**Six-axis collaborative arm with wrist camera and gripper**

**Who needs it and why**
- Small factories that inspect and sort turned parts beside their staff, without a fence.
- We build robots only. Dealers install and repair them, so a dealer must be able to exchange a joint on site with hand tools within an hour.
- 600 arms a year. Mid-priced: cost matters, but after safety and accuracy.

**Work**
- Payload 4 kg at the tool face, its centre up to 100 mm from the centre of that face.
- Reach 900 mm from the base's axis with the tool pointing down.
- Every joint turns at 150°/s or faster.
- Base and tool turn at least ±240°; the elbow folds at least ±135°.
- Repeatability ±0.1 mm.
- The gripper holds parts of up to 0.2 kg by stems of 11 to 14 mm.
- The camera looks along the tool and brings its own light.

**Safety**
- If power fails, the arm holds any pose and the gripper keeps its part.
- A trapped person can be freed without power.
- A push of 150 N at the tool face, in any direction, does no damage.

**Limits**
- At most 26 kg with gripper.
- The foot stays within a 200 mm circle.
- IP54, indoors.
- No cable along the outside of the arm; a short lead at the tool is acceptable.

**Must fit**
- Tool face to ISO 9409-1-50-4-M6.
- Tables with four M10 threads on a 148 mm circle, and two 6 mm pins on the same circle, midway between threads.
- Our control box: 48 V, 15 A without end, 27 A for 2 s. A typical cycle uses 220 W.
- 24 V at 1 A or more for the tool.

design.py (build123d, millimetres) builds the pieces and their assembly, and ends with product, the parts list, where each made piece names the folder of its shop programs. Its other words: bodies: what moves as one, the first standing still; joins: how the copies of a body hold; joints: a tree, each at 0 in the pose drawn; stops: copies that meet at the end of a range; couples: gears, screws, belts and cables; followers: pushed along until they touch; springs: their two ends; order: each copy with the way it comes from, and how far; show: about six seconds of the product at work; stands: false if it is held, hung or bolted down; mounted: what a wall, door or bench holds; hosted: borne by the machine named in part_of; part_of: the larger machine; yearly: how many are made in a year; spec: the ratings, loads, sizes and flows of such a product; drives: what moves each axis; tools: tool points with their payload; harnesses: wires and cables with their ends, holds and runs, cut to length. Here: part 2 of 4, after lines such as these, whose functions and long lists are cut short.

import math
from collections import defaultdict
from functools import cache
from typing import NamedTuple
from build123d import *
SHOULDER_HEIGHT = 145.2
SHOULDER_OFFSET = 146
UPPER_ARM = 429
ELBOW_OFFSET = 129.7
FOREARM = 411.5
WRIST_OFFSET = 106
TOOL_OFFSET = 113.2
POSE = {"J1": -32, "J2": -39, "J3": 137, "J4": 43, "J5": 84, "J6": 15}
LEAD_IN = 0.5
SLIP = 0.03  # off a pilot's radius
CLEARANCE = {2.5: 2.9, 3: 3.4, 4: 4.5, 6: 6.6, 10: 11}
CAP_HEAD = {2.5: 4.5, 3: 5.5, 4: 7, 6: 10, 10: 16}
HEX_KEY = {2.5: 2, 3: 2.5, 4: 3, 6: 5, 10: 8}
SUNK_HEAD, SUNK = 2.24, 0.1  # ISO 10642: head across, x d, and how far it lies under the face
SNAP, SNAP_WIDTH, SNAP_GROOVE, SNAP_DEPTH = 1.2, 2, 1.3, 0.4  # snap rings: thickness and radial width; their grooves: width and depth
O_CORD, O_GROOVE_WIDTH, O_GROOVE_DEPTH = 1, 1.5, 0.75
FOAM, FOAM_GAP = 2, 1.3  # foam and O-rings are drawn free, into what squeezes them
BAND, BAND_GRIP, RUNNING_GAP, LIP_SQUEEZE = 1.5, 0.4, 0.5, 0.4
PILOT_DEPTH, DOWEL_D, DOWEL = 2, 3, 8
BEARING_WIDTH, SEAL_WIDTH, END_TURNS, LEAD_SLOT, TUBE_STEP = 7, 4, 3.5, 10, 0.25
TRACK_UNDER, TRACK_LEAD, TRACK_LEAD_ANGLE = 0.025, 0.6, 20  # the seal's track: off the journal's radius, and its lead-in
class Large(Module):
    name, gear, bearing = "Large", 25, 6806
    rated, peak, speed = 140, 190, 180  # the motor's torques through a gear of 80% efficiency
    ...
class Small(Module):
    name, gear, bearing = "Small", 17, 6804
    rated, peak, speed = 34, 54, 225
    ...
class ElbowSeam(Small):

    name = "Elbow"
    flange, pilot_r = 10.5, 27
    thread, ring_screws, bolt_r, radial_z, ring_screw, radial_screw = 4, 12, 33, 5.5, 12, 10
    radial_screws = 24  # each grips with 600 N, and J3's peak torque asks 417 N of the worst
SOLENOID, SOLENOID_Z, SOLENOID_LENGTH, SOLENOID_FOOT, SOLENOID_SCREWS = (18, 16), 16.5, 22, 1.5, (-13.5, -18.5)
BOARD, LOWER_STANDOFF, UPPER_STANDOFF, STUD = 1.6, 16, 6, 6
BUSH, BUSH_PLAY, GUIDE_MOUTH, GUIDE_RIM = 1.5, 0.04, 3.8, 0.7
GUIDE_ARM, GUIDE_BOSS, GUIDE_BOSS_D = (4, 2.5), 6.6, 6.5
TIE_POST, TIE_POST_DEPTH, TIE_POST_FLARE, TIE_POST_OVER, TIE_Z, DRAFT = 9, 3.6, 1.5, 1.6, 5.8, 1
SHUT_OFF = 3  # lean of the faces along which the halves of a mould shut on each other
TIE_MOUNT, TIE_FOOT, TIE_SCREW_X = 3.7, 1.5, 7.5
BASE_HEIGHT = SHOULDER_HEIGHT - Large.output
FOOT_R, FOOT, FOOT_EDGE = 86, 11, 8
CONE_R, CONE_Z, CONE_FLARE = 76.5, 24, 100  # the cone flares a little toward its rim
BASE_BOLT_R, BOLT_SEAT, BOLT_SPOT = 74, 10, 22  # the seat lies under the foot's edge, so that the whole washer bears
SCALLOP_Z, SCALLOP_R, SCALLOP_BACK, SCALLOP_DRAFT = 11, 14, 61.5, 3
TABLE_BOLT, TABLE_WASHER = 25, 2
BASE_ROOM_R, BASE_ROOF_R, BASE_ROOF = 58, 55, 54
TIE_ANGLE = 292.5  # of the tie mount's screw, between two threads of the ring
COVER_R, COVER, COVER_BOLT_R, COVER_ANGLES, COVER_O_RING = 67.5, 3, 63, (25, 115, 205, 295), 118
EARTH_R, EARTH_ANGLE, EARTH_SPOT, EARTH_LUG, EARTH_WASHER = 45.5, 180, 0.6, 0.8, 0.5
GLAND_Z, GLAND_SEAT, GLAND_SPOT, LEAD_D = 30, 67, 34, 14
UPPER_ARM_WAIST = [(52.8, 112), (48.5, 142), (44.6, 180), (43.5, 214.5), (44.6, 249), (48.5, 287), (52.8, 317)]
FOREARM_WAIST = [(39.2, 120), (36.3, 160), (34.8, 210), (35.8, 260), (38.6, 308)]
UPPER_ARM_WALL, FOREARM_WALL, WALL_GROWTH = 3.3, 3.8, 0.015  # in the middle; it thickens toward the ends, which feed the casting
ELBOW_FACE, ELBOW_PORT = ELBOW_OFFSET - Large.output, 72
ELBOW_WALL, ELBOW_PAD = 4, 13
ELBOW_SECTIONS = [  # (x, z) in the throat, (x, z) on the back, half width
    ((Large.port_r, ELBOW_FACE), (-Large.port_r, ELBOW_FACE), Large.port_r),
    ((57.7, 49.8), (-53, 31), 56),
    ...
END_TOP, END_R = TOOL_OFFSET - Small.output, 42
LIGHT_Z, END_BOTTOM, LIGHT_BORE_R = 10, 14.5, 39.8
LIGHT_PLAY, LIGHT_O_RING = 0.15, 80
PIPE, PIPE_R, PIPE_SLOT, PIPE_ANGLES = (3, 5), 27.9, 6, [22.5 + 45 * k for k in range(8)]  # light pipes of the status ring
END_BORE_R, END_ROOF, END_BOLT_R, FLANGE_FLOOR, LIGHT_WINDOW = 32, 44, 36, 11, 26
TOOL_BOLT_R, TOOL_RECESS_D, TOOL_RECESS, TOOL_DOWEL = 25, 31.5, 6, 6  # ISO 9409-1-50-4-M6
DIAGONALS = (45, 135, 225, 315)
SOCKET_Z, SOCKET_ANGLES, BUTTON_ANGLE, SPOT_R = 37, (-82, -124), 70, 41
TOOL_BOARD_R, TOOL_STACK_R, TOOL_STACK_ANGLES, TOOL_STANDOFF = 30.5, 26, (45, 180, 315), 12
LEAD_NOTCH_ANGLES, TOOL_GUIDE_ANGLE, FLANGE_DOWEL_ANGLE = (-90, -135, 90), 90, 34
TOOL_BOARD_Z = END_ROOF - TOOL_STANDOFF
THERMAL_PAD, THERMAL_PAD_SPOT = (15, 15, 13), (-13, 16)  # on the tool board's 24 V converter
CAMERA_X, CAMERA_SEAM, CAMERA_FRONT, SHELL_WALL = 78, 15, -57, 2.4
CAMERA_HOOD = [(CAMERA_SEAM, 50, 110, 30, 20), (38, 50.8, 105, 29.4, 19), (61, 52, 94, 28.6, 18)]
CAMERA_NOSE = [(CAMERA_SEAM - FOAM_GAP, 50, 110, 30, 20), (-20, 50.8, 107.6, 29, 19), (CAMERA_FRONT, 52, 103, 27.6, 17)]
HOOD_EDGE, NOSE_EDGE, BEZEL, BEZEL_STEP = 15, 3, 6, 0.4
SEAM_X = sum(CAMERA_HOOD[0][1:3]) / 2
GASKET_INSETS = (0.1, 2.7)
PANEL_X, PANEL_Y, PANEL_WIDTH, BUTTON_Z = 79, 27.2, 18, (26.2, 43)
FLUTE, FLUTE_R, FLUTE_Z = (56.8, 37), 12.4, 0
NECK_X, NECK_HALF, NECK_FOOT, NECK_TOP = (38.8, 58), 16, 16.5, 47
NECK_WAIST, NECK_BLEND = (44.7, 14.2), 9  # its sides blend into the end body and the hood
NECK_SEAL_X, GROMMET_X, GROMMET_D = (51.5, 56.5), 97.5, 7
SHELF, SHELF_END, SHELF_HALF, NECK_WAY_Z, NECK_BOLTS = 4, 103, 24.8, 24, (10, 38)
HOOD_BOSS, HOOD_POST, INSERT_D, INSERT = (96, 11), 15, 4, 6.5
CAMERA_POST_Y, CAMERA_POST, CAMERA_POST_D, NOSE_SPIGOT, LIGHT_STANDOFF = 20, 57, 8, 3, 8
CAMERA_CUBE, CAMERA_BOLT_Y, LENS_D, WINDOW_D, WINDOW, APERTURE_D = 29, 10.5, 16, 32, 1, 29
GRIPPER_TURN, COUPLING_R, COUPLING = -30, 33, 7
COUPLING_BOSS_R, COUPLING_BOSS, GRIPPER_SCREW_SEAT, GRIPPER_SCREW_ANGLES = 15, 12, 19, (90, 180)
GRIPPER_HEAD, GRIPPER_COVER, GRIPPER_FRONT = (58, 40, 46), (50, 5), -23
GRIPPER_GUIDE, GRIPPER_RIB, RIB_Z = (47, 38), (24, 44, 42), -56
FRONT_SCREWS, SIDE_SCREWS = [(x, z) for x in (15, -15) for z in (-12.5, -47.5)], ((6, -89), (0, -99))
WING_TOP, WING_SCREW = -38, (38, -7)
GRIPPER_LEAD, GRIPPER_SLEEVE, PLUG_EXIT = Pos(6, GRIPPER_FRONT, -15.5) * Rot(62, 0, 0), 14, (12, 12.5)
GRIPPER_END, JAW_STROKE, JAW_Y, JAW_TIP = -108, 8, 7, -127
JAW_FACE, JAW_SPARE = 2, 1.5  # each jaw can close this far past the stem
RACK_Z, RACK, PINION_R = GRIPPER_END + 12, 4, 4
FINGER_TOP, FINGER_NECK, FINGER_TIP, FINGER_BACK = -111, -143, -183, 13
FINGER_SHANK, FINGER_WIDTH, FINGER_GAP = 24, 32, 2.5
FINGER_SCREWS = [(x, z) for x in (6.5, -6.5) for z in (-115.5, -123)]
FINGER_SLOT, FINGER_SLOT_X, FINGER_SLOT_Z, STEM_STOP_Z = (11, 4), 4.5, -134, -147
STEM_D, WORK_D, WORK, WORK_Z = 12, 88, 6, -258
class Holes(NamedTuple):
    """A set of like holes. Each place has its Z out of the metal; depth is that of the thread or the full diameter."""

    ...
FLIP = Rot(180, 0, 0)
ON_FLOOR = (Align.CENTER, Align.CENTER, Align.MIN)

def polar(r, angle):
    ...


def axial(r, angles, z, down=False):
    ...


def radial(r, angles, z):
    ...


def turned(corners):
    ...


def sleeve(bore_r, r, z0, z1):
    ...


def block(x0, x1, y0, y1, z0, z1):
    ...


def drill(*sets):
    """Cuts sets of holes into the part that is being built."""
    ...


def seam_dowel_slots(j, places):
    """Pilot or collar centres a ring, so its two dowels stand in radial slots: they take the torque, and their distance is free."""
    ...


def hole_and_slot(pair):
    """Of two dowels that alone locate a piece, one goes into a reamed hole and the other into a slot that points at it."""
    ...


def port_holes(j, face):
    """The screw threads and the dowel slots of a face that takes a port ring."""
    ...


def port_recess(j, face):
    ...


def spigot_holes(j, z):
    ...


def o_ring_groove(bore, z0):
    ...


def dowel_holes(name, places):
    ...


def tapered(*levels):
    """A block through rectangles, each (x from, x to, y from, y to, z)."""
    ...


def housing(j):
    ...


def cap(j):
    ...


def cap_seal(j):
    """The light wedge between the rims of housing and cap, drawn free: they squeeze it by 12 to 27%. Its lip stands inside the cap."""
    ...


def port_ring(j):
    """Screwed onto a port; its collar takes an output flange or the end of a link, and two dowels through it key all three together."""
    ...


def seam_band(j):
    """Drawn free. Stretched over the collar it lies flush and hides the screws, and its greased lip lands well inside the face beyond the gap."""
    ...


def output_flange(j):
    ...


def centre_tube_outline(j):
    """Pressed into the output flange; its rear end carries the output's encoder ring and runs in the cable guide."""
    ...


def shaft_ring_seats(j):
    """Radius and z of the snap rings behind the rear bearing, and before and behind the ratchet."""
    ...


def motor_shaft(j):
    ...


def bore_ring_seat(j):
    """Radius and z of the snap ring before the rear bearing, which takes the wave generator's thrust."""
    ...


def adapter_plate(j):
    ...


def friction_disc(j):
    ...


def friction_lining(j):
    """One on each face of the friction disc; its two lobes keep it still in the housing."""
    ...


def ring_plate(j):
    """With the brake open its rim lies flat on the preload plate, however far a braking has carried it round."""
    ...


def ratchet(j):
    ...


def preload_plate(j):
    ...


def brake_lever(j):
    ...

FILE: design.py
def joint_board(j, bore_r, screws=()):
    """A round board, notched for the cap posts, the solenoid and the cables."""
    with BuildPart() as part:
        with BuildSketch():
            Circle(j.board_r)
            Circle(bore_r, mode=Mode.SUBTRACT)
            with PolarLocations(j.post_r + 4, len(j.post_angles), j.post_angles[0]):
                SlotCenterToCenter(8, 8.4, mode=Mode.SUBTRACT)
            with Locations((-SOLENOID_FOOT / 2, j.solenoid_y - SOLENOID[1] / 2 - 1)):
                RectangleRounded(SOLENOID[0] + 4, 30, 1.5, align=(Align.CENTER, Align.MIN), mode=Mode.SUBTRACT)
            with Locations((j.cable_notch, -2)):
                RectangleRounded(30, 2 * j.pocket[1] - 8, 3, align=(Align.MIN, Align.CENTER), mode=Mode.SUBTRACT)
            with Locations(*[polar(j.stack_r, a) for a in j.stack_angles], *screws):
                Circle(CLEARANCE[3] / 2, mode=Mode.SUBTRACT)
        extrude(amount=BOARD)
    return part.part


def encoder_board(j):
    return joint_board(j, j.tube_r + 1)


def drive_board(j):
    return joint_board(j, j.guide_r, [(j.guide_screw, 0)])


def tie_posts(j):
    """Foot and top of the two posts of a cable guide: one holds the cables off the shaft's wall, one stands at the notch. They flare, so that a tie can't ride off."""
    half, d, rim, x = GUIDE_ARM[0] / 2, TIE_POST * math.tan(math.radians(DRAFT)), j.guide_r + GUIDE_RIM + 0.2, j.cable_notch
    lean = TIE_POST * math.tan(math.radians(SHUT_OFF))
    return [((-half, half, -rim, TIE_POST_OVER - j.tube_bore_r, 0), (lean - half, half - lean, -rim - TIE_POST_FLARE, TIE_POST_OVER - j.tube_bore_r - d, TIE_POST)),
            ((x - TIE_POST_DEPTH, x, -half, half, 0), (x - TIE_POST_DEPTH + lean, x - lean, -half - TIE_POST_FLARE, half + TIE_POST_FLARE, TIE_POST))]


def cable_guide(j):
    """The rear bearing of the centre tube, a round mouth over the tube's edge, and the posts to which the cables are tied.
    The tube centres it, and with it the drive board, before the board's screws are tightened."""
    mouth, rim, spigot = j.tube_bore_r - 0.2, j.guide_r + GUIDE_RIM, j.guide_r - 0.05
    with BuildPart() as part:
        with BuildSketch(Plane.XZ) as hub:
            Polygon((mouth, -BOARD), (spigot - 0.05, -BOARD), (spigot, 0), (rim, 0), (rim - 0.1, GUIDE_MOUTH), (mouth + 0.1, GUIDE_MOUTH), align=None)
            fillet(hub.vertices().sort_by_distance((mouth, GUIDE_MOUTH, 0))[0], 1)
        revolve(axis=Axis.Z)
        with BuildSketch(Plane((spigot - 1, 0, 0))):
            Rectangle(j.cable_notch - spigot, GUIDE_ARM[0] - 0.2, align=(Align.MIN, Align.CENTER))
        extrude(amount=GUIDE_ARM[1], taper=DRAFT)
        with BuildSketch(Plane((j.guide_screw, 0, 0))):
            Circle(GUIDE_BOSS_D / 2)
        extrude(amount=GUIDE_BOSS, taper=DRAFT)
        add([tapered(*post) for post in tie_posts(j)])
        drill(*cable_guide_holes(j))
    return part.part


def cable_guide_holes(j):
    bush = 2 * (j.tube_r - TUBE_STEP)
    return [Holes("bush", [Pos(0, 0, -BOARD) * FLIP], bush, BOARD + BUSH, reamed=True, sink=bush + 0.6),
            Holes("thread", [Pos(j.guide_screw, 0) * FLIP], 3, GUIDE_BOSS, tapped=True, through=True)]


# ================================================================ base, links and elbow
def base_casting(stock=0):
    top = BASE_HEIGHT + stock
    with BuildPart() as part:
        with BuildSketch(Plane.XZ) as section:
            Polygon((BASE_ROOM_R, -stock), (FOOT_R, -stock), (FOOT_R - 0.4, FOOT), (CONE_R, CONE_Z), (Large.port_r, BASE_HEIGHT), *([(Large.port_r - 0.2, top)] if stock else []),
                    (Large.pilot_r - 4, top), (Large.pilot_r - 3.4, BASE_ROOF), (BASE_ROOF_R, BASE_ROOF), align=None)
            for corner, r in (((FOOT_R, FOOT), FOOT_EDGE), ((CONE_R, CONE_Z), CONE_FLARE), ((BASE_ROOF_R, BASE_ROOF), 3)):
                fillet(section.vertices().sort_by_distance((*corner, 0))[0], r)
        revolve(axis=Axis.Z)
        with BuildPart(mode=Mode.SUBTRACT) as scallops:
            with BuildSketch(Plane.XY.offset(SCALLOP_Z)):
                with PolarLocations(SCALLOP_BACK + SCALLOP_R + 5, 4, 45):
                    SlotCenterToCenter(10, 2 * SCALLOP_R)
            extrude(amount=BASE_HEIGHT, taper=-SCALLOP_DRAFT)
            fillet(scallops.edges().group_by(Axis.Z)[0], 1.5)
    return part.part


def base_holes():
    return [
        Holes("bolt holes", axial(BASE_BOLT_R, DIAGONALS, BOLT_SEAT + TABLE_WASHER), CLEARANCE[10], BOLT_SEAT + TABLE_WASHER, through=True, counter=(BOLT_SPOT, TABLE_WASHER)),
        *hole_and_slot(Holes("locating holes", axial(BASE_BOLT_R, (90, 270), 0, down=True), 6, 6, reamed=True)),
        Holes("cover threads", axial(COVER_BOLT_R, COVER_ANGLES, COVER + 0.2, down=True), 3, 7.2, tapped=True),
        Holes("earth thread", axial(EARTH_R, [EARTH_ANGLE], BASE_ROOF, down=True), 4, 8.5, tapped=True, counter=(11, EARTH_SPOT)),
        Holes("tie thread", axial(EARTH_R, [TIE_ANGLE], BASE_ROOF, down=True), 3, 7.5, tapped=True),
        Holes("gland thread", radial(FOOT_R, [0], GLAND_Z), 20, FOOT_R - BASE_ROOM_R + 5, tapped=True, through=True, counter=(GLAND_SPOT, FOOT_R - GLAND_SEAT)),
        *port_holes(Large, Pos(0, 0, BASE_HEIGHT)),
    ]


def make_base():
    with BuildPart() as part:
        add(base_casting())
        add(sleeve(0, COVER_R + 0.3, 0, COVER + 0.2), mode=Mode.SUBTRACT)
        add(o_ring_groove(COVER_O_RING, COVER + 0.2), mode=Mode.SUBTRACT)
        add(port_recess(Large, Pos(0, 0, BASE_HEIGHT)), mode=Mode.SUBTRACT)
        drill(*base_holes())
    return part.part


def base_cover_holes():
    return [Holes("screw holes", axial(COVER_BOLT_R, COVER_ANGLES, 0, down=True), CLEARANCE[3], COVER, through=True, sink=round(SUNK_HEAD * 3 + 2 * SUNK, 1))]


def make_base_cover():
    with BuildPart() as part:
        Cylinder(COVER_R, COVER, align=ON_FLOOR)
        drill(*base_cover_holes())
    return part.part


class Link(NamedTuple):
    """A waisted tube along Z, between the rings on two ports."""

    seams: tuple
    start: float
    end: float
    waist: list
    wall: float


UPPER_LINK = Link((Large, Large), Large.port + Large.ring, UPPER_ARM - Large.port - Large.ring, UPPER_ARM_WAIST, UPPER_ARM_WALL)
FORE_LINK = Link((ElbowSeam, Small), ELBOW_PORT + ElbowSeam.ring, FOREARM - Small.port - Small.ring, FOREARM_WAIST, FOREARM_WALL)


def link_spigot(j):
    """The turned end of a link, as (radius, distance from its end face)."""
    r = j.flange_r - SLIP
    return [(r - LEAD_IN, 0), (r, LEAD_IN), (r, j.collar + RUNNING_GAP), (j.port_r, j.collar + RUNNING_GAP)]


def link_body(link, spigot):
    lower, upper = [(r, link.start + s) for r, s in spigot(link.seams[0])], [(r, link.end - s) for r, s in spigot(link.seams[1])]
    with BuildPart() as part:
        with BuildSketch(Plane.XZ):
            with BuildLine():
                Spline(lower[-1], *link.waist, upper[-1])
                Polyline(*upper[::-1], (0, upper[0][1]), (0, lower[0][1]), *lower)
            make_face()
        revolve(axis=Axis.Z)
    return part.part


def link_room(link, past=1):
    (lower, lower_length), (upper, upper_length) = ((j.flange_r - 2 * j.thread, j.collar + 3) for j in link.seams)
    inner = [(r - link.wall - WALL_GROWTH * abs(z - (link.start + link.end) / 2), z) for r, z in link.waist]
    with BuildPart() as part:
        with BuildSketch(Plane.XZ):
            with BuildLine():
                wall = Spline((lower, link.start + lower_length), *inner, (upper, link.end - upper_length))
                Polyline(wall @ 1, (upper, link.end + past), (0, link.end + past), (0, link.start - past), (lower, link.start - past), wall @ 0)
            make_face()
        revolve(axis=Axis.Z)
    return part.part


def link_holes(link):
    sets = []
    for j, end, inward in zip(link.seams, (link.start, link.end), (1, -1)):
        sets += [spigot_holes(j, end + inward * j.radial_z)._replace(depth=2 * j.thread + 0.5, through=True),
                 seam_dowel_slots(j, axial(j.dowel_r, [inward * a for a in j.dowel_angles], end, down=inward > 0))]
    return sets


def link_tube(link):
    with BuildPart() as part:
        add(link_body(link, link_spigot))
        add(link_room(link), mode=Mode.SUBTRACT)
        drill(*link_holes(link))
    return part.part


ELBOW_FACES = {Large: Pos(0, 0, ELBOW_FACE), ElbowSeam: Pos(ELBOW_PORT, 0, 0) * Rot(0, 90, 0)}


def elbow_body(wall=0):
    """The bend from the J3 flange to the forearm, through sections that fan about its throat."""
    with BuildPart() as part:
        for (x0, z0), (x1, z1), half in ELBOW_SECTIONS:
            throat, back = Vector(x0, 0, z0), Vector(x1, 0, z1)
            with BuildSketch(Plane((throat + back) / 2, x_dir=throat - back, z_dir=(throat - back).cross(Vector(0, 1, 0)))):
                Circle(half - wall)
                scale(by=(((throat - back).length / 2 - wall) / (half - wall), 1, 1))
        loft()
    return part.part


def elbow_room(past=1):
    with BuildPart() as part:
        add(elbow_body(ELBOW_WALL))
        add(block(-70, ELBOW_PORT - ELBOW_PAD, -70, 70, -70, ELBOW_FACE - ELBOW_PAD), mode=Mode.INTERSECT)
        for j, face in ELBOW_FACES.items():
            add(face * sleeve(0, j.pilot_r - 3, -ELBOW_PAD - 3, past))
    return part.part


def elbow_holes():
    return [h for j, face in ELBOW_FACES.items() for h in port_holes(j, face)]


def make_elbow():
    with BuildPart() as part:
        add(elbow_body())
        add(elbow_room(), mode=Mode.SUBTRACT)
        add([port_recess(j, face) for j, face in ELBOW_FACES.items()], mode=Mode.SUBTRACT)
        drill(*elbow_holes())
    return part.part


# ================================================================ end module and camera
def end_body_outline():
    floor = END_TOP - PILOT_DEPTH
    return [(END_BORE_R, END_BOTTOM, LEAD_IN), (END_R, END_BOTTOM), (END_R, END_TOP, 0.3), (Small.pilot_r, END_TOP, LEAD_IN), (Small.pilot_r, floor),
            (12, floor, LEAD_IN), (12, END_ROOF, LEAD_IN), (END_BORE_R, END_ROOF)]


def neck_places(x, z=NECK_BOLTS[1]):
    return [Pos(x, side * NECK_BOLTS[0], z) * Rot(0, 90, 0) for side in (1, -1)]


def end_body_holes():
    wall, spot = END_R - END_BORE_R + 1, END_R - SPOT_R
    return [
        Holes("flange threads", axial(END_BOLT_R, DIAGONALS, END_BOTTOM, down=True), 4, 7.2, tapped=True),
        dowel_holes("flange dowel", axial(END_BOLT_R, [FLANGE_DOWEL_ANGLE], END_BOTTOM, down=True)),
        Holes("board threads", axial(TOOL_STACK_R, TOOL_STACK_ANGLES, END_ROOF, down=True), 3, END_TOP - PILOT_DEPTH - END_ROOF, tapped=True, through=True),
        Holes("camera threads", neck_places(NECK_X[0]), 4, 9.5, tapped=True, through=True),
        dowel_holes("camera dowels", neck_places(NECK_X[0], NECK_WAY_Z)),
        Holes("camera cable way", radial(NECK_X[0], [0], NECK_WAY_Z), 9, 8, through=True),
        Holes("socket threads", radial(END_R, SOCKET_ANGLES, SOCKET_Z), 8, wall, tapped=True, through=True, counter=(13, spot)),
        Holes("button thread", radial(END_R, [BUTTON_ANGLE], SOCKET_Z), 10, wall, tapped=True, through=True, counter=(14, spot)),
        *port_holes(Small, Pos(0, 0, END_TOP)),
    ]


def make_end_body():
    with BuildPart() as part:
        add(turned(end_body_outline()))
        add(block(NECK_X[0], 50, -30, 30, NECK_FOOT - 0.05, NECK_TOP + 0.05), mode=Mode.SUBTRACT)  # seat of the camera
        drill(*end_body_holes())
    return part.part


def tool_flange_outline():
    pilot, pillar, recess = END_BORE_R - SLIP, LIGHT_BORE_R - 0.15, TOOL_RECESS_D / 2
    return [(0, TOOL_RECESS), (recess, TOOL_RECESS), (recess, 0, LEAD_IN), (END_R - 1.5, 0), (END_R, 4), (END_R, LIGHT_Z), (pillar, LIGHT_Z), (pillar, END_BOTTOM, 0.3),
            (pilot, END_BOTTOM), (pilot, END_BOTTOM + 2, LEAD_IN), (pilot - 2, END_BOTTOM + 2), (pilot - 2, END_BOTTOM), (0, END_BOTTOM)]


def tool_flange_holes():
    return [Holes("tool threads", axial(TOOL_BOLT_R, DIAGONALS, 0, down=True), 6, 10.6, tapped=True),
            Holes("tool dowel", axial(TOOL_BOLT_R, [0], 0, down=True), TOOL_DOWEL, 6, reamed=True),
            Holes("screw holes", axial(END_BOLT_R, DIAGONALS, 0, down=True), CLEARANCE[4], END_BOTTOM, through=True, counter=(7.5, 4.5)),
            dowel_holes("body dowel", axial(END_BOLT_R, [FLANGE_DOWEL_ANGLE], END_BOTTOM))]


def make_tool_flange():
    with BuildPart() as part:
        add(turned(tool_flange_outline()))
        with Locations(Pos(0, 0, FLANGE_FLOOR), Pos(0, 0, FLANGE_FLOOR) * Rot(0, 0, 90)):  # room for the leads
            Box(100, LIGHT_WINDOW, 10, align=ON_FLOOR, mode=Mode.SUBTRACT)
        add([Rot(0, 0, a) * block(LIGHT_WINDOW / 2, 50, -PIPE_SLOT / 2, PIPE_SLOT / 2, FLANGE_FLOOR, 20) for a in PIPE_ANGLES], mode=Mode.SUBTRACT)
        drill(*tool_flange_holes())
    return part.part


def light_ring_outline():
    """Each face has a rebate for an O-ring."""
    rebate, low, high = (LIGHT_O_RING + O_CORD + O_GROOVE_WIDTH) / 2, LIGHT_Z + LIGHT_PLAY, END_BOTTOM - LIGHT_PLAY
    lower, upper = LIGHT_Z + O_GROOVE_DEPTH, END_BOTTOM - O_GROOVE_DEPTH
    return [(LIGHT_BORE_R + 0.1, lower), (rebate, lower), (rebate, low), (END_R, low), (END_R - 0.05, high), (rebate, high), (rebate, upper), (LIGHT_BORE_R + 0.05, upper)]


def light_pipe():
    """From under three LEDs of the tool board down to a 45 degree mirror, and out into the ring."""
    x, y, low, high = PIPE_R - PIPE[0] / 2, PIPE[1] / 2, FLANGE_FLOOR + LIGHT_PLAY, END_BOTTOM - O_GROOVE_DEPTH
    with BuildPart() as part:
        add(tapered((x + high - low, LIGHT_BORE_R + 0.3, 0.1 - y, y - 0.1, low), (x, LIGHT_BORE_R + 0.3, -y, y, high)))
        with BuildSketch(Plane((PIPE_R, 0, high))):
            Rectangle(*PIPE)
        extrude(amount=TOOL_BOARD_Z - BOARD - 1.5 - high, taper=DRAFT)
    return part.part


def make_light_ring():
    """Clear, with a frosted rim."""
    with BuildPart() as part:
        add(turned(light_ring_outline()))
        add([Rot(0, 0, a) * light_pipe() for a in PIPE_ANGLES])
    return part.part


def make_tool_board():
    with BuildPart() as part:
        with BuildSketch():
            Circle(TOOL_BOARD_R)
            Circle(Small.guide_r, mode=Mode.SUBTRACT)
            with Locations(*[polar(TOOL_BOARD_R - 1, -a) for a in LEAD_NOTCH_ANGLES]):
                Circle(5, mode=Mode.SUBTRACT)
            with Locations(*[polar(TOOL_STACK_R, -a) for a in TOOL_STACK_ANGLES], polar(Small.guide_screw, -TOOL_GUIDE_ANGLE)):
                Circle(CLEARANCE[3] / 2, mode=Mode.SUBTRACT)
        extrude(amount=BOARD)
    return part.part


def make_thermal_pad():
    """Leads the tool board's heat into the end body's roof; drawn free."""
    with BuildPart() as part:
        Box(*THERMAL_PAD, align=ON_FLOOR)
    return part.part


def shelf_face():
    with BuildSketch() as face:
        with Locations((NECK_X[1] + 4, 0)):
            RectangleRounded(SHELF_END - NECK_X[1] - 4, 2 * SHELF_HALF, 14, align=(Align.MIN, Align.CENTER))
        with Locations((NECK_X[0], 0)):
            Rectangle(30, 2 * NECK_HALF, align=(Align.MIN, Align.CENTER))
        fillet([v for v in face.vertices() if abs(abs(v.Y) - NECK_HALF) < 0.01 and v.X > NECK_X[0] + 1], 9)
        with Locations(*[(NECK_WAIST[0], side * (NECK_WAIST[1] + NECK_BLEND)) for side in (1, -1)]):
            Circle(NECK_BLEND, mode=Mode.SUBTRACT)
    return face.sketch

def camera_bracket_holes():
    under = lambda *spots: [Pos(x, y, CAMERA_SEAM) * FLIP for x, y in spots]
    neck = NECK_X[1] - NECK_X[0]
    return [
        Holes("post screw holes", [Pos(CAMERA_X, side * CAMERA_POST_Y, CAMERA_SEAM + SHELF) for side in (1, -1)], CLEARANCE[4], SHELF, through=True, sink=round(SUNK_HEAD * 4 + 2 * SUNK, 1)),
        Holes("screw holes", under((CAMERA_X, CAMERA_BOLT_Y), (CAMERA_X, -CAMERA_BOLT_Y), HOOD_BOSS, (HOOD_BOSS[0], -HOOD_BOSS[1])), CLEARANCE[3], SHELF, through=True),
        Holes("camera cable way", under((CAMERA_X, 0)), 12, SHELF, through=True),
        Holes("light cable way", under((GROMMET_X, 0)), GROMMET_D, SHELF, through=True),
        *hole_and_slot(Holes("camera dowel", under((CAMERA_X + CAMERA_BOLT_Y, 0), (CAMERA_X - CAMERA_BOLT_Y, 0)), DOWEL_D, SHELF, reamed=True, through=True)),
        *hole_and_slot(dowel_holes("neck dowel", [place * FLIP for place in neck_places(NECK_X[0], NECK_WAY_Z)])),
        Holes("neck screw holes", neck_places(NECK_X[1]), CLEARANCE[4], neck, through=True, counter=(8, 6)),
        Holes("neck cable way", radial(NECK_X[1], [0], NECK_WAY_Z), 9, neck, through=True),
    ]


def make_camera_bracket():
    with BuildPart() as part:
        extrude(Plane.XY.offset(CAMERA_SEAM) * shelf_face(), NECK_TOP - CAMERA_SEAM)
        add(block(NECK_X[1], 120, -40, 40, CAMERA_SEAM + SHELF, 60), mode=Mode.SUBTRACT)
        add(block(0, END_R + 0.4, -40, 40, 0, NECK_FOOT), mode=Mode.SUBTRACT)
        drill(*camera_bracket_holes())
    return part.part


def camera_body(rows, edge, wall=0):
    """A shell's outside, or with wall the room in it."""
    way = math.copysign(1, rows[-1][0] - rows[0][0])
    with BuildPart() as part:
        for k, (z, x0, x1, half, corner) in enumerate(rows):
            closing = (k / (len(rows) - 1)) ** 3
            with BuildSketch(Plane.XY.offset(z - way * wall * closing)):
                with Locations(((x0 + x1) / 2, 0)):
                    RectangleRounded(x1 - x0 - 2 * wall, 2 * (half - wall), corner - wall)
        loft()
        fillet(part.faces().sort_by(Axis.Z, reverse=way > 0)[0].edges(), edge - wall)
    return part.part


def button_panel(side):
    """The oval recess for two buttons, with their holes."""
    with BuildPart() as part:
        with BuildSketch(Plane.XZ.offset(-side * PANEL_Y)):
            SlotCenterPoint((PANEL_X, sum(BUTTON_Z) / 2), (PANEL_X, BUTTON_Z[1]), PANEL_WIDTH)
        extrude(amount=40, dir=(0, side, 0))
        with BuildSketch(Plane.XZ.offset(-side * PANEL_Y)):
            with Locations(*[(PANEL_X, z) for z in BUTTON_Z]):
                Circle(5.15)
        extrude(amount=SHELL_WALL, dir=(0, -side, 0))
    return part.part


def panel_back(z):
    return PANEL_Y - SHELL_WALL + (60 - z) * math.tan(math.radians(0.6))


def hood_room():
    boss = turned([(INSERT_D / 2, 0), (3.8, 0), (4.2, 22), (INSERT_D / 2 - 0.22, 22)])
    with BuildPart() as part:
        add(camera_body(CAMERA_HOOD, HOOD_EDGE, SHELL_WALL))
        with BuildSketch(Plane.YZ.offset(PANEL_X)):  # flats behind the button panels
            Polygon((-panel_back(0), 0), (panel_back(0), 0), (panel_back(65), 65), (-panel_back(65), 65), align=None)
        extrude(amount=40, both=True, mode=Mode.INTERSECT)
        add([Pos(HOOD_BOSS[0], side * HOOD_BOSS[1], CAMERA_SEAM + SHELF + HOOD_POST) * boss for side in (1, -1)], mode=Mode.SUBTRACT)
    return part.part


def neck_slot():
    half, top = NECK_HALF + FOAM_GAP, NECK_TOP + FOAM_GAP
    with BuildPart() as part:
        with BuildSketch(Plane.YZ.offset(NECK_X[0])):
            Polygon((-half - 0.2, CAMERA_SEAM - 1), (half + 0.2, CAMERA_SEAM - 1), (half - 0.1, top), (0.1 - half, top), align=None)
        extrude(amount=NECK_X[1] - NECK_X[0] + 1)
    return part.part


def make_neck_seal():
    """Foam tape over three sides of the neck, drawn free."""
    with BuildPart() as part:
        add(block(*NECK_SEAL_X, -NECK_HALF - FOAM, NECK_HALF + FOAM, CAMERA_SEAM + (FOAM - FOAM_GAP) / 2, NECK_TOP + FOAM))
        fillet(part.edges().filter_by(Axis.X).group_by(Axis.Z)[-1], FOAM)
        add(block(*NECK_X, -NECK_HALF, NECK_HALF, 0, NECK_TOP), mode=Mode.SUBTRACT)
    return part.part


def seam_outline(inset):
    """A line inside the seam of hood and nose, as (length, width, corner) about SEAM_X."""
    _, x0, x1, half, corner = CAMERA_HOOD[0]
    return x1 - x0 - 2 * inset, 2 * (half - inset), corner - inset


def make_nose_spigot():
    """Clamped under the bracket by the posts, it holds the nose's rim sideways."""
    with BuildPart() as part:
        with BuildSketch():
            with Locations((SEAM_X, 0)):
                RectangleRounded(*seam_outline(SHELL_WALL + 0.4))
            with Locations((CAMERA_X - CAMERA_CUBE / 2 - 0.5, 0)):
                RectangleRounded(40, CAMERA_CUBE + 1, 2, align=(Align.MIN, Align.CENTER), mode=Mode.SUBTRACT)
            with Locations((CAMERA_X, CAMERA_POST_Y), (CAMERA_X, -CAMERA_POST_Y)):
                Circle(2.1, mode=Mode.SUBTRACT)
        extrude(amount=NOSE_SPIGOT)
    return part.part


def camera_post_outline():
    return [(0, 0), (CAMERA_POST_D / 2, 0, 0.3), (CAMERA_POST_D / 2, CAMERA_POST, 0.3), (0, CAMERA_POST)]


def camera_post_holes():
    return [Holes("upper thread", [Pos(0, 0, CAMERA_POST)], 4, 10.3, tapped=True), Holes("lower thread", [FLIP], 3, 5.5, tapped=True)]


def make_camera_post():
    with BuildPart() as part:
        add(turned(camera_post_outline()))
        drill(*camera_post_holes())
    return part.part


def make_camera_gasket():
    outer, inner = map(seam_outline, GASKET_INSETS)
    with BuildPart() as part:
        with BuildSketch():
            RectangleRounded(*outer)
            RectangleRounded(*inner, mode=Mode.SUBTRACT)
        extrude(amount=FOAM)
    return part.part


def make_camera_hood():
    with BuildPart() as part:
        add(camera_body(CAMERA_HOOD, HOOD_EDGE))
        for room in (hood_room(), neck_slot(), button_panel(1), button_panel(-1)):
            add(room, mode=Mode.SUBTRACT)
    return part.part


def nose_body(wall=0):
    with BuildPart() as part:
        add(camera_body(CAMERA_NOSE, NOSE_EDGE, wall))
        if not wall:  # the bezel round the front steps in
            split(bisect_by=Plane.XY.offset(CAMERA_FRONT + BEZEL))
            add(camera_body([(z, x0 + BEZEL_STEP, *(size - BEZEL_STEP for size in sizes)) for z, x0, *sizes in CAMERA_NOSE], NOSE_EDGE - BEZEL_STEP))
        with Locations(*[(FLUTE[0], side * FLUTE[1], CAMERA_FRONT) for side in (1, -1)]):  # finger flutes along the inner corners
            Cone(FLUTE_R + 1.3 + wall, FLUTE_R + wall, FLUTE_Z + wall - CAMERA_FRONT, align=ON_FLOOR, mode=Mode.SUBTRACT)
    return part.part


def nose_outside():
    with BuildPart() as part:
        add(nose_body())
        front = lambda y: Pos(CAMERA_X, y, CAMERA_FRONT) * FLIP
        drill(Holes("window", [front(0)], APERTURE_D, SHELL_WALL, through=True, counter=(WINDOW_D + 0.3, WINDOW)),
              Holes("screw holes", [front(CAMERA_POST_Y), front(-CAMERA_POST_Y)], CLEARANCE[3], SHELL_WALL, through=True))
    return part.part


def make_camera_nose():
    with BuildPart() as part:
        add(nose_outside())
        add(nose_body(SHELL_WALL), mode=Mode.SUBTRACT)
    return part.part


def make_camera():
    with BuildPart() as part:
        Box(CAMERA_CUBE, CAMERA_CUBE, 30, align=(Align.CENTER, Align.CENTER, Align.MAX))
        chamfer(part.edges().filter_by(Axis.Z), 1.5)
        add(turned([(0, -30), (12, -30), (12, -54, 1), (LENS_D / 2, -54), (LENS_D / 2, -67), (6, -67), (5, -65.5), (0, -65.5)]))
        drill(Holes("threads", [Pos(0, side * CAMERA_BOLT_Y, 0) for side in (1, -1)], 3, 5, tapped=True), dowel_holes("dowel holes", axial(CAMERA_BOLT_Y, (0, 180), 0)))
    return part.part


def make_light_board():
    with BuildPart() as part:
        with BuildSketch():
            RectangleRounded(43, 2 * CAMERA_POST_Y + 8, 14)
            Circle(LENS_D / 2 + 0.5, mode=Mode.SUBTRACT)
            with Locations(*[(HOOD_BOSS[0] - CAMERA_X + 5, side * HOOD_BOSS[1]) for side in (1, -1)]):  # ways for the hood's screws and their driver
                SlotCenterToCenter(10, CAP_HEAD[3] + 1, mode=Mode.SUBTRACT)
            with Locations((0, CAMERA_POST_Y), (0, -CAMERA_POST_Y)):
                Circle(1.6, mode=Mode.SUBTRACT)
        extrude(amount=BOARD)
    return part.part


# ================================================================ gripper
def coupling_outline():
    pilot, boss = TOOL_RECESS_D / 2 - SLIP, COUPLING_BOSS_R - SLIP
    return [(0, -COUPLING - COUPLING_BOSS), (boss, -COUPLING - COUPLING_BOSS, LEAD_IN), (boss, -COUPLING), (COUPLING_R, -COUPLING, LEAD_IN), (COUPLING_R, 0, LEAD_IN),
            (pilot, 0), (pilot, 4, LEAD_IN), (0, 4)]


def coupling_holes():
    return [Holes("screw holes", axial(TOOL_BOLT_R, DIAGONALS, -COUPLING, down=True), CLEARANCE[6], COUPLING, through=True, sink=round(SUNK_HEAD * 6 + 2 * SUNK, 1)),
            Holes("dowel hole", axial(TOOL_BOLT_R, [0], -COUPLING, down=True), TOOL_DOWEL, COUPLING, reamed=True, through=True),
            Holes("gripper threads", radial(COUPLING_BOSS_R, [GRIPPER_TURN + a for a in GRIPPER_SCREW_ANGLES], -COUPLING - COUPLING_BOSS / 2), 4, 9.2, tapped=True)]


def make_gripper_coupling():
    with BuildPart() as part:
        add(turned(coupling_outline()))
        drill(*coupling_holes())
    return part.part


def make_gripper():
    heads = [Pos(x, GRIPPER_FRONT, z) * Rot(90, 0, 0) for x, z in FRONT_SCREWS]
    heads += [Pos(side * GRIPPER_GUIDE[0] / 2, y, z) * Rot(0, 90 * side, 0) for side in (1, -1) for y, z in SIDE_SCREWS]
    with BuildPart() as part:
        with BuildSketch(Plane((0, GRIPPER_FRONT + GRIPPER_COVER[1], -COUPLING))) as head:  # motor
            Rectangle(*GRIPPER_HEAD[:2], align=(Align.CENTER, Align.MIN))
            fillet(head.vertices(), 3)
        extrude(amount=-GRIPPER_HEAD[2])
        with BuildSketch(Plane((0, GRIPPER_FRONT, -COUPLING))) as cover:  # the controller's cover
            Rectangle(*GRIPPER_COVER, align=(Align.CENTER, Align.MIN))
            chamfer(cover.vertices().group_by(Axis.Y)[0], 3.5)
        extrude(amount=-GRIPPER_HEAD[2])
        with BuildSketch(Plane.XZ) as wings:  # gear case
            Polygon((-46, WING_TOP), (-46, -62), (-26, -75), (26, -75), (46, -62), (46, WING_TOP), align=None)
            fillet(wings.vertices(), 4)
        extrude(amount=13, both=True)
        with BuildSketch(Plane.XY.offset(-50)) as guide:  # jaw guide
            Rectangle(*GRIPPER_GUIDE)
            chamfer(guide.vertices(), 6.5)
            fillet(guide.vertices(), 6)
        extrude(amount=GRIPPER_END + 50)
        fillet(part.faces().sort_by(Axis.Z)[0].edges(), 4)
        with BuildPart() as rib:
            with Locations((0, 0, RIB_Z)):
                Box(*GRIPPER_RIB, align=(Align.CENTER, Align.CENTER, Align.MAX))
            fillet(rib.edges(), 2.5)
        drill(Holes("seats of the case's screws", heads, 6.5, 3.3, through=True))
        add([place * Pos(0, 0, -3.3) * cap_screw(3, 1) for place in heads])
        add([Pos(side * WING_SCREW[0], WING_SCREW[1], WING_TOP) * button_screw(3, 6) for side in (1, -1)])
        add(sleeve(0, COUPLING_BOSS_R, -COUPLING - COUPLING_BOSS - 0.5, -COUPLING), mode=Mode.SUBTRACT)
        reach = JAW_Y + JAW_STROKE
        add([block(-14.05, 14.05, -reach, reach, GRIPPER_END + 3.95, RACK_Z + 0.05), block(-11.05, 11.05, -reach, reach, GRIPPER_END, GRIPPER_END + 5),
             block(-PINION_R - RACK - 0.05, PINION_R + RACK + 0.05, -reach, reach, RACK_Z, RACK_Z + RACK + 0.05), sleeve(0, 2.03, RACK_Z, RACK_Z + 14.05)], mode=Mode.SUBTRACT)
        drill(Holes("screw holes", radial(30, GRIPPER_SCREW_ANGLES, -COUPLING - COUPLING_BOSS / 2), CLEARANCE[4], 16, through=True, counter=(8, 30 - GRIPPER_SCREW_SEAT)))
        add(Pos(-GRIPPER_HEAD[0] / 2, -9, -22) * Rot(0, -90, 0) * turned([(0, 0), (5.5, 0), (5.5, 9), (4, 9), (4, 11), (6, 11), (6, 16, 1), (0, 16)]))  # capped service port
        add(GRIPPER_LEAD * turned([(0, -4), (3.4, -4), (2.6, GRIPPER_SLEEVE), (0, GRIPPER_SLEEVE)]))
    return part.part


def make_gripper_jaw():
    with BuildPart() as part:
        add([block(-14, 14, JAW_FACE, JAW_Y, GRIPPER_END + 4, RACK_Z), block(-11, 11, JAW_FACE, JAW_Y, JAW_TIP, GRIPPER_END + 4),
             block(PINION_R + 0.05, PINION_R + RACK, -JAW_STROKE - 3, JAW_Y, RACK_Z + 0.05, RACK_Z + RACK), block(PINION_R + 0.05, PINION_R + RACK, JAW_FACE, JAW_Y, RACK_Z, RACK_Z + RACK)])
        drill(Holes("threads", finger_places(JAW_Y), 3, JAW_Y, tapped=True, through=True))
    return part.part


def make_jaw_pinion():
    return turned([(0, RACK_Z + 0.05), (PINION_R, RACK_Z + 0.05), (PINION_R, RACK_Z + RACK), (2, RACK_Z + RACK), (2, RACK_Z + 14), (0, RACK_Z + 14)])


def finger_places(y, spots=FINGER_SCREWS):
    return [Pos(x, y, z) * Rot(-90, 0, 0) for x, z in spots]


def finger_face():
    """The finger as (x, z): a shank and a wider pad."""
    with BuildSketch() as face:
        with Locations((0, FINGER_TIP)):
            Rectangle(FINGER_SHANK, FINGER_TOP - FINGER_TIP, align=(Align.CENTER, Align.MIN))
            Rectangle(FINGER_WIDTH, FINGER_NECK - FINGER_TIP, align=(Align.CENTER, Align.MIN))
        fillet([v for v in face.vertices() if abs(v.Y - FINGER_NECK) < 0.01 and abs(v.X) < FINGER_WIDTH / 2 - 1], 3.5)
    return face.sketch


def finger_holes():
    return [Holes("screw holes", finger_places(FINGER_BACK), CLEARANCE[3], FINGER_BACK - JAW_Y, through=True),
            Holes("thread of the stem's stop", finger_places(FINGER_BACK, [(0, STEM_STOP_Z)]), 3, FINGER_BACK - JAW_Y + 0.5, tapped=True, through=True)]


def make_finger():
    with BuildPart() as part:
        extrude(Plane.XZ.offset(-FINGER_GAP) * finger_face(), FINGER_BACK - FINGER_GAP, dir=(0, 1, 0))
        add(block(-20, 20, 0, JAW_Y, FINGER_NECK, 0), mode=Mode.SUBTRACT)
        Box(STEM_D, STEM_D, 400, rotation=(0, 0, 45), mode=Mode.SUBTRACT)  # a V for stems of 10 to 16 mm
        with BuildSketch(Plane.XZ):
            with Locations((FINGER_SLOT_X, FINGER_SLOT_Z), (-FINGER_SLOT_X, FINGER_SLOT_Z)):
                SlotOverall(*FINGER_SLOT, rotation=90)
        extrude(amount=-FINGER_BACK, mode=Mode.SUBTRACT)
        drill(*finger_holes())
    return part.part


def make_workpiece():
    with BuildPart() as part:
        add(turned([(0, WORK_Z), (WORK_D / 2, WORK_Z, 1), (WORK_D / 2, WORK_Z + WORK, 1), (STEM_D / 2, WORK_Z + WORK), (STEM_D / 2, FINGER_NECK - 6, 1), (0, FINGER_NECK - 6)]))
        for r, count, d in ((37, 12, 5), (22, 8, 6)):
            with PolarLocations(r, count):
                Cylinder(d / 2, 600, mode=Mode.SUBTRACT)
    return part.part


# ================================================================ standard parts
def with_hexagon(corners, across, z0, z1, mode=Mode.ADD, bore=()):
    """A turned part with a hexagon on it, or a hexagon socket in it; bore: radius, from, to."""
    with BuildPart() as part:
        add(turned(corners))
        with BuildSketch(Plane.XY.offset(z0)):
            RegularPolygon(across / 2, 6, major_radius=False)
        extrude(amount=z1 - z0, mode=mode)
        if bore:
            add(sleeve(0, *bore), mode=Mode.SUBTRACT)
    return part.part


def cap_screw(d, length):
    r = CAP_HEAD[d] / 2
    return with_hexagon([(0, -length), (d / 2, -length, 0.3), (d / 2, 0), (r, 0), (r, d, 0.1 * d), (0, d)], HEX_KEY[d], d / 2, d, Mode.SUBTRACT)


def sunk_screw(d, length):
    r = SUNK_HEAD * d / 2
    return with_hexagon([(0, -length), (d / 2, -length, 0.3), (d / 2, d / 2 - r), (r, 0), (0, 0)], 0.65 * d, -0.44 * d, 0, Mode.SUBTRACT)


def button_screw(d, length):
    return with_hexagon([(0, -length), (d / 2, -length, 0.3), (d / 2, 0), (0.95 * d, 0), (0.9 * d, 0.2 * d), (0.45 * d, 0.55 * d), (0, 0.55 * d)], 0.65 * d, 0.2 * d, d, Mode.SUBTRACT)


def set_screw(d, length):
    return with_hexagon([(0, -length), (d / 2, -length, 0.25), (d / 2, 0), (0, 0)], 0.45 * d, -0.4 * d, 0, Mode.SUBTRACT)


def make_table_washer():
    return sleeve(5.25, 10, 0, TABLE_WASHER)


def make_earth_washer():
    return sleeve(2.15, 4, 0, EARTH_WASHER)


def make_grommet():
    r, rim = GROMMET_D / 2, GROMMET_D / 2 + 1.3
    return turned([(2.25, -1.5, 0.5), (rim, -1.5, 0.5), (rim, 0), (r, 0), (r, SHELF), (rim, SHELF), (rim, SHELF + 1.5, 0.5), (2.25, SHELF + 1.5, 0.5)])


def dowel(d, length):
    return turned([(0, 0), (d / 2, 0, 0.3), (d / 2, length, 0.3), (0, length)])


def standoff_thread(length):
    return min(length - 1.3, 7)


def standoff(length):
    return with_hexagon([(0, -STUD), (1.5, -STUD, 0.3), (1.5, 0), (0, 0)], 5.5, 0, length, bore=(1.5, length - standoff_thread(length), length))


def o_ring(bore):
    with BuildPart() as part:
        Torus((bore + O_CORD) / 2, O_CORD / 2)
    return part.part


def ball_track(r):
    return [(r, BEARING_WIDTH / 2 + 1), (r - 0.7, BEARING_WIDTH / 2 + 0.7), (r - 0.7, BEARING_WIDTH / 2 - 0.7), (r, BEARING_WIDTH / 2 - 1)]


def bearing_inner(j):
    r = j.journal_r + 1.9
    return turned([(j.journal_r, BEARING_WIDTH), (r, BEARING_WIDTH), *ball_track(r), (r, 0), (j.journal_r, 0)])


def bearing_outer(j):
    """The outer ring with its balls and shields."""
    bore, ring = j.journal_r + 1.93, j.bearing_r - 1.9
    return turned([(bore, 0.3), (ring, 0.3), (ring, 0), (j.bearing_r, 0, 0.3), (j.bearing_r, BEARING_WIDTH, 0.3), (ring, BEARING_WIDTH), (ring, BEARING_WIDTH - 0.3), (bore, BEARING_WIDTH - 0.3),
                   *ball_track(bore)])


def make_threaded_insert():
    return turned([(1.5, 0), (INSERT_D / 2 + 0.02, 0), (INSERT_D / 2 - 0.05, INSERT), (1.5, INSERT)])


def snap_ring(r, outward):
    """Seated in its groove: on a shaft of radius r it stands outward, in a bore inward."""
    floor = r - outward * SNAP_DEPTH
    with BuildPart() as part:
        add(sleeve(*sorted((floor, floor + outward * SNAP_WIDTH)), 0, SNAP))
        add(block(0, 2 * r, -2.5 + 1.5 * outward, 2.5 - 1.5 * outward, 0, SNAP), mode=Mode.SUBTRACT)
    return part.part


def make_tie_mount():
    with BuildPart() as part:
        add(block(-5, TIE_SCREW_X + 4, -4, 4, 0, TIE_FOOT))
        Box(7, 4, TIE_MOUNT, align=ON_FLOOR)
        with Locations((0, 0, TIE_FOOT)):
            Box(3, 10, 1.2, align=ON_FLOOR, mode=Mode.SUBTRACT)
        drill(Holes("screw hole", [Pos(TIE_SCREW_X, 0, TIE_FOOT)], CLEARANCE[3], TIE_FOOT, through=True))
    return part.part


def make_board_stacker():
    return block(-1.7, 1.7, -3.4, 3.4, 0, UPPER_STANDOFF)


def make_socket_cap():
    return with_hexagon([(0, -3.5), (3, -3.5, 0.3), (3, 3), (0, 3)], 10, 3, 6)


def lip_seal(j):
    lip = j.journal_r - TRACK_UNDER
    return turned([(lip, 0.6), (j.journal_r + 0.8, 0.6), (j.journal_r + 1.4, 2.8), (j.seal_r - 0.8, 2.8), (j.seal_r - 0.8, 0), (j.seal_r + 0.05, 0),
                   (j.seal_r + 0.05, SEAL_WIDTH), (j.journal_r + 0.6, SEAL_WIDTH), (lip, 1.4)])


def make_button():
    return turned([(0, -9), (5, -9), (5, 0), (6.5, 0), (6.5, 2, 0.8), (4.4, 2), (4.4, 1.4), (4, 1.4), (4, 2.8, 0.5), (0, 2.8)])


def make_button_nut():
    return with_hexagon([(0, 0), (5.5, 0), (5.5, 2), (0, 2)], 12, 0, 2, bore=(5, 0, 2))


def make_tool_socket():
    """Panel socket to IEC 61076-2-104."""
    return with_hexagon([(0, -9), (4, -9), (4, 0), (0, 0)], 10, 0, 3, bore=(3, -4, 3))


def make_tool_plug():
    """Angled M8 plug; its cable leaves along -Y."""
    with BuildPart() as part:
        add(turned([(0, -3.5), (3, -3.5, 0.3), (3, 3), (5, 3), (5, 8), (4.5, 8), (4.5, 17, 1), (0, 17)]))
        add(Pos(0, 0, PLUG_EXIT[1]) * Rot(90, 0, 0) * turned([(0, 0), (3.8, 0), (3, PLUG_EXIT[0]), (0, PLUG_EXIT[0])]))
    return part.part


def make_gland():
    return with_hexagon([(0, -12), (10, -12), (10, 0), (11.5, 0), (11.5, 12, 2.5), (0, 12)], 24, 0, 5, bore=(LEAD_D / 2, -12, 12))


# ================================================================ made pieces that come in two sizes or from one outline
def make_large_housing():
    return housing(Large)


def make_small_housing():
    return housing(Small)


def make_large_cap():
    return cap(Large)


def make_small_cap():
    return cap(Small)


def make_large_cap_seal():
    return cap_seal(Large)


def make_small_cap_seal():
    return cap_seal(Small)


def make_large_port_ring():
    return port_ring(Large)


def make_small_port_ring():
    return port_ring(Small)


def make_large_link_ring():
    return port_ring(Large)


def make_small_link_ring():
    return port_ring(Small)


def make_elbow_link_ring():
    return port_ring(ElbowSeam)


def make_elbow_seam_band():
    return seam_band(ElbowSeam)


def make_large_seam_band():
    return seam_band(Large)


def make_small_seam_band():
    return seam_band(Small)


def make_large_output_flange():
    return output_flange(Large)


def make_small_output_flange():
    return output_flange(Small)


def make_large_centre_tube():
    return turned(centre_tube_outline(Large))


def make_small_centre_tube():
    return turned(centre_tube_outline(Small))


def make_large_motor_shaft():
    return motor_shaft(Large)


def make_small_motor_shaft():
    return motor_shaft(Small)


def make_large_adapter_plate():
    return adapter_plate(Large)


def make_small_adapter_plate():
    return adapter_plate(Small)


def make_large_friction_disc():
    return friction_disc(Large)


def make_small_friction_disc():
    return friction_disc(Small)


def make_large_friction_lining():
    return friction_lining(Large)


def make_small_friction_lining():
    return friction_lining(Small)


def make_large_preload_plate():
    return preload_plate(Large)


def make_small_preload_plate():
    return preload_plate(Small)


def make_large_ring_plate():
    return ring_plate(Large)


def make_small_ring_plate():
    return ring_plate(Small)


def make_large_brake_lever():
    return brake_lever(Large)


def make_small_brake_lever():
    return brake_lever(Small)


def make_large_ratchet():
    return ratchet(Large)


def make_small_ratchet():
    return ratchet(Small)


def make_large_encoder_board():
    return encoder_board(Large)


def make_small_encoder_board():
    return encoder_board(Small)


def make_large_drive_board():
    return drive_board(Large)


def make_small_drive_board():
    return drive_board(Small)


def make_large_cable_guide():
    return cable_guide(Large)


def make_small_cable_guide():
    return cable_guide(Small)


def make_upper_arm():
    return link_tube(UPPER_LINK)


def make_forearm():
    return link_tube(FORE_LINK)


def make_camera_window():
    return sleeve(0, WINDOW_D / 2, 0, WINDOW)


ON_PORT = Rot(0, -90, 0)
AT_BASE = Pos(0, 0, TABLE_BOLT - BOLT_SEAT - TABLE_WASHER)  # the face of the table; the tips of the bolts in it lie at z = 0
AT_J1 = AT_BASE * Pos(0, 0, SHOULDER_HEIGHT) * Rot(0, 0, 90 + POSE["J1"])
AT_J2 = AT_J1 * Pos(SHOULDER_OFFSET, 0, 0) * Rot(0, 90, 0) * Rot(0, 0, 180 + POSE["J2"])
AT_J3 = AT_J2 * Pos(UPPER_ARM, 0, 0) * Rot(0, 0, 180)
AT_ELBOW = AT_J3 * Pos(0, 0, -ELBOW_OFFSET) * Rot(0, 0, 180 + POSE["J3"])
AT_J4 = AT_ELBOW * Pos(FOREARM, 0, 0) * Rot(0, 180, 0)
AT_J5 = AT_J4 * Pos(0, 0, -WRIST_OFFSET) * Rot(0, 0, 180 + POSE["J4"]) * ON_PORT
AT_J6 = AT_J5 * Pos(0, 0, -WRIST_OFFSET) * Rot(0, 0, 180 + POSE["J5"]) * ON_PORT
AT_TOOL = AT_J6 * Pos(0, 0, -TOOL_OFFSET) * Rot(0, 0, 180 + POSE["J6"])
AT_GRIPPER = AT_TOOL * Rot(0, 0, GRIPPER_TURN)
BASE_TIE = AT_BASE * Rot(0, 0, TIE_ANGLE + 90) * Pos(-TIE_SCREW_X, -EARTH_R, BASE_ROOF) * FLIP


class Drive(NamedTuple):
    size: type
    frame: Location  # of the housing
    case: str  # the body that carries the housing
    face: Location  # the port face on which the output sits
    output: str  # the body that carries the output
    sense: int  # -1 where the housing turns on a standing output


DRIVES = {
    "J1": Drive(Large, AT_J1, "shoulder", AT_BASE * Pos(0, 0, BASE_HEIGHT), "base", -1),
    "J2": Drive(Large, AT_J2, "upper arm", AT_J1 * Large.port_face, "shoulder", -1),
    "J3": Drive(Large, AT_J3, "upper arm", AT_ELBOW * ELBOW_FACES[Large], "forearm", 1),
    "J4": Drive(Small, AT_J4, "forearm", AT_J5 * Small.port_face, "wrist 1", 1),
    "J5": Drive(Small, AT_J5, "wrist 1", AT_J6 * Small.port_face, "wrist 2", 1),
    "J6": Drive(Small, AT_J6, "wrist 2", AT_TOOL * Pos(0, 0, END_TOP), "end module", 1),
}

# ================================================================ copies, joins and order of assembly
PLACES, BODIES, PART = defaultdict(list), defaultdict(list), defaultdict(dict)
JOINS, JOINTS, COUPLES, FOLLOWERS, SPRINGS, STOPS, MOTORS, ORDER = ([] for _ in range(8))
FRONT, REAR = (0, 0, -1), (0, 0, 1)


def point(frame, x=0, y=0, z=0):
    return [round(c, 4) for c in (frame * Pos(x, y, z)).position]


def way(frame, direction=REAR):
    return [round(c, 7) for c in ((frame * Pos(*direction)).position - frame.position).normalized()]


def fit_all(piece, body, frame, places):
    """Adds copies of a piece to a body, and gives their names."""
    names = [f"{piece}-{len(PLACES[piece]) + k + 1}" for k in range(len(places))]
    PLACES[piece] += [frame * place for place in places]
    BODIES[body] += names
    return names


def fit(piece, body, frame, z=0):
    return fit_all(piece, body, frame, [Pos(0, 0, z)])[0]


def put(copies, frame, direction, travel):
    return {"put": [copies] if isinstance(copies, str) else copies, "from": way(frame, direction), "travel": travel}


def led_in(copy, frame, *moves):
    return {"put": [copy], "path": [[c * Vector(move).length for c in way(frame, move)] for move in moves]}


def drive_in(piece, body, frame, places, travel=70):
    """Screws or pins that all go in the same way: one step."""
    return put(fit_all(piece, body, frame, places), frame * places[0], REAR, travel)


def group(name, first, *steps):
    ORDER.append({"group": name, "steps": [{"put": [first]}, *steps]})
    return "@" + name


def snap_on(kind, body, frame, r, z):
    return {"put": [fit(f"{kind} snap ring {2 * r}", body, frame, z)], "in_place": "opened"}


def pin_in(piece, body, frame, places, travel=20):
    """Dowels, pressed half their length into a piece: one step."""
    step = drive_in(f"Dowel {DOWEL_D}x{DOWEL}", body, frame, [place * Pos(0, 0, -DOWEL / 2) for place in places], travel)
    JOINS.extend([pin, piece, "press"] for pin in step["put"])
    return step


def guided_board(name, j, board, body, place):
    """A board with its cable guide, which is screwed on from behind."""
    PART[name].update(board=board, body=body, guide=fit(f"{j.name} cable guide", body, place), guide_place=place, guide_size=j)
    return group(f"{name} board", board, put(PART[name]["guide"], place, REAR, 20), drive_in("Cap screw M3x8", body, place, [Pos(j.guide_screw, 0, -BOARD) * FLIP], 20))


def motor_shaft_group(name):
    j, at, case, _, output, _ = DRIVES[name]
    spin = f"{name} rotor"
    shaft, magnets, cam = (fit(f"{j.name} {piece}", spin, at) for piece in ("motor shaft", "rotor", "wave generator"))
    rear, front = ([fit(f"{j.name} bearing inner ring", spin, at, z), fit(f"{j.name} bearing outer ring", body, at, z)] for body, z in ((case, j.rear_bearing), (output, j.front_bearing)))
    adapter, seal = fit(f"{j.name} adapter plate", case, at), fit(f"{j.name} lip seal", case, at, j.adapter_back - SEAL_WIDTH)
    ring = fit(f"O-ring {j.rear_o_ring}", case, at, j.reducer_back + O_GROOVE_DEPTH / 2)
    JOINS.extend([[magnets, shaft, "glue"], [cam, shaft, "press"], [rear[0], shaft, "press"], [front[0], shaft, "press"], [rear[1], adapter, "press"], [seal, adapter, "press"]])
    JOINTS.append({"name": spin, "type": "hinge", "on": case, "moves": spin, "at": point(at, z=j.rear_bearing), "axis": way(at)})
    PART[name].update(shaft=shaft, rotor=magnets, cam=cam)
    return group(f"{name} shaft", shaft, put(rear, at, REAR, 70), snap_on("Shaft", spin, at, *shaft_ring_seats(j)[0]), put(adapter, at, REAR, 70),
                 snap_on("Bore", case, at, *bore_ring_seat(j)), put(seal, at, REAR, 60), put(magnets, at, REAR, 60),
                 put(ring, at, FRONT, 60), put(cam, at, FRONT, 30), put(front, at, FRONT, 20))
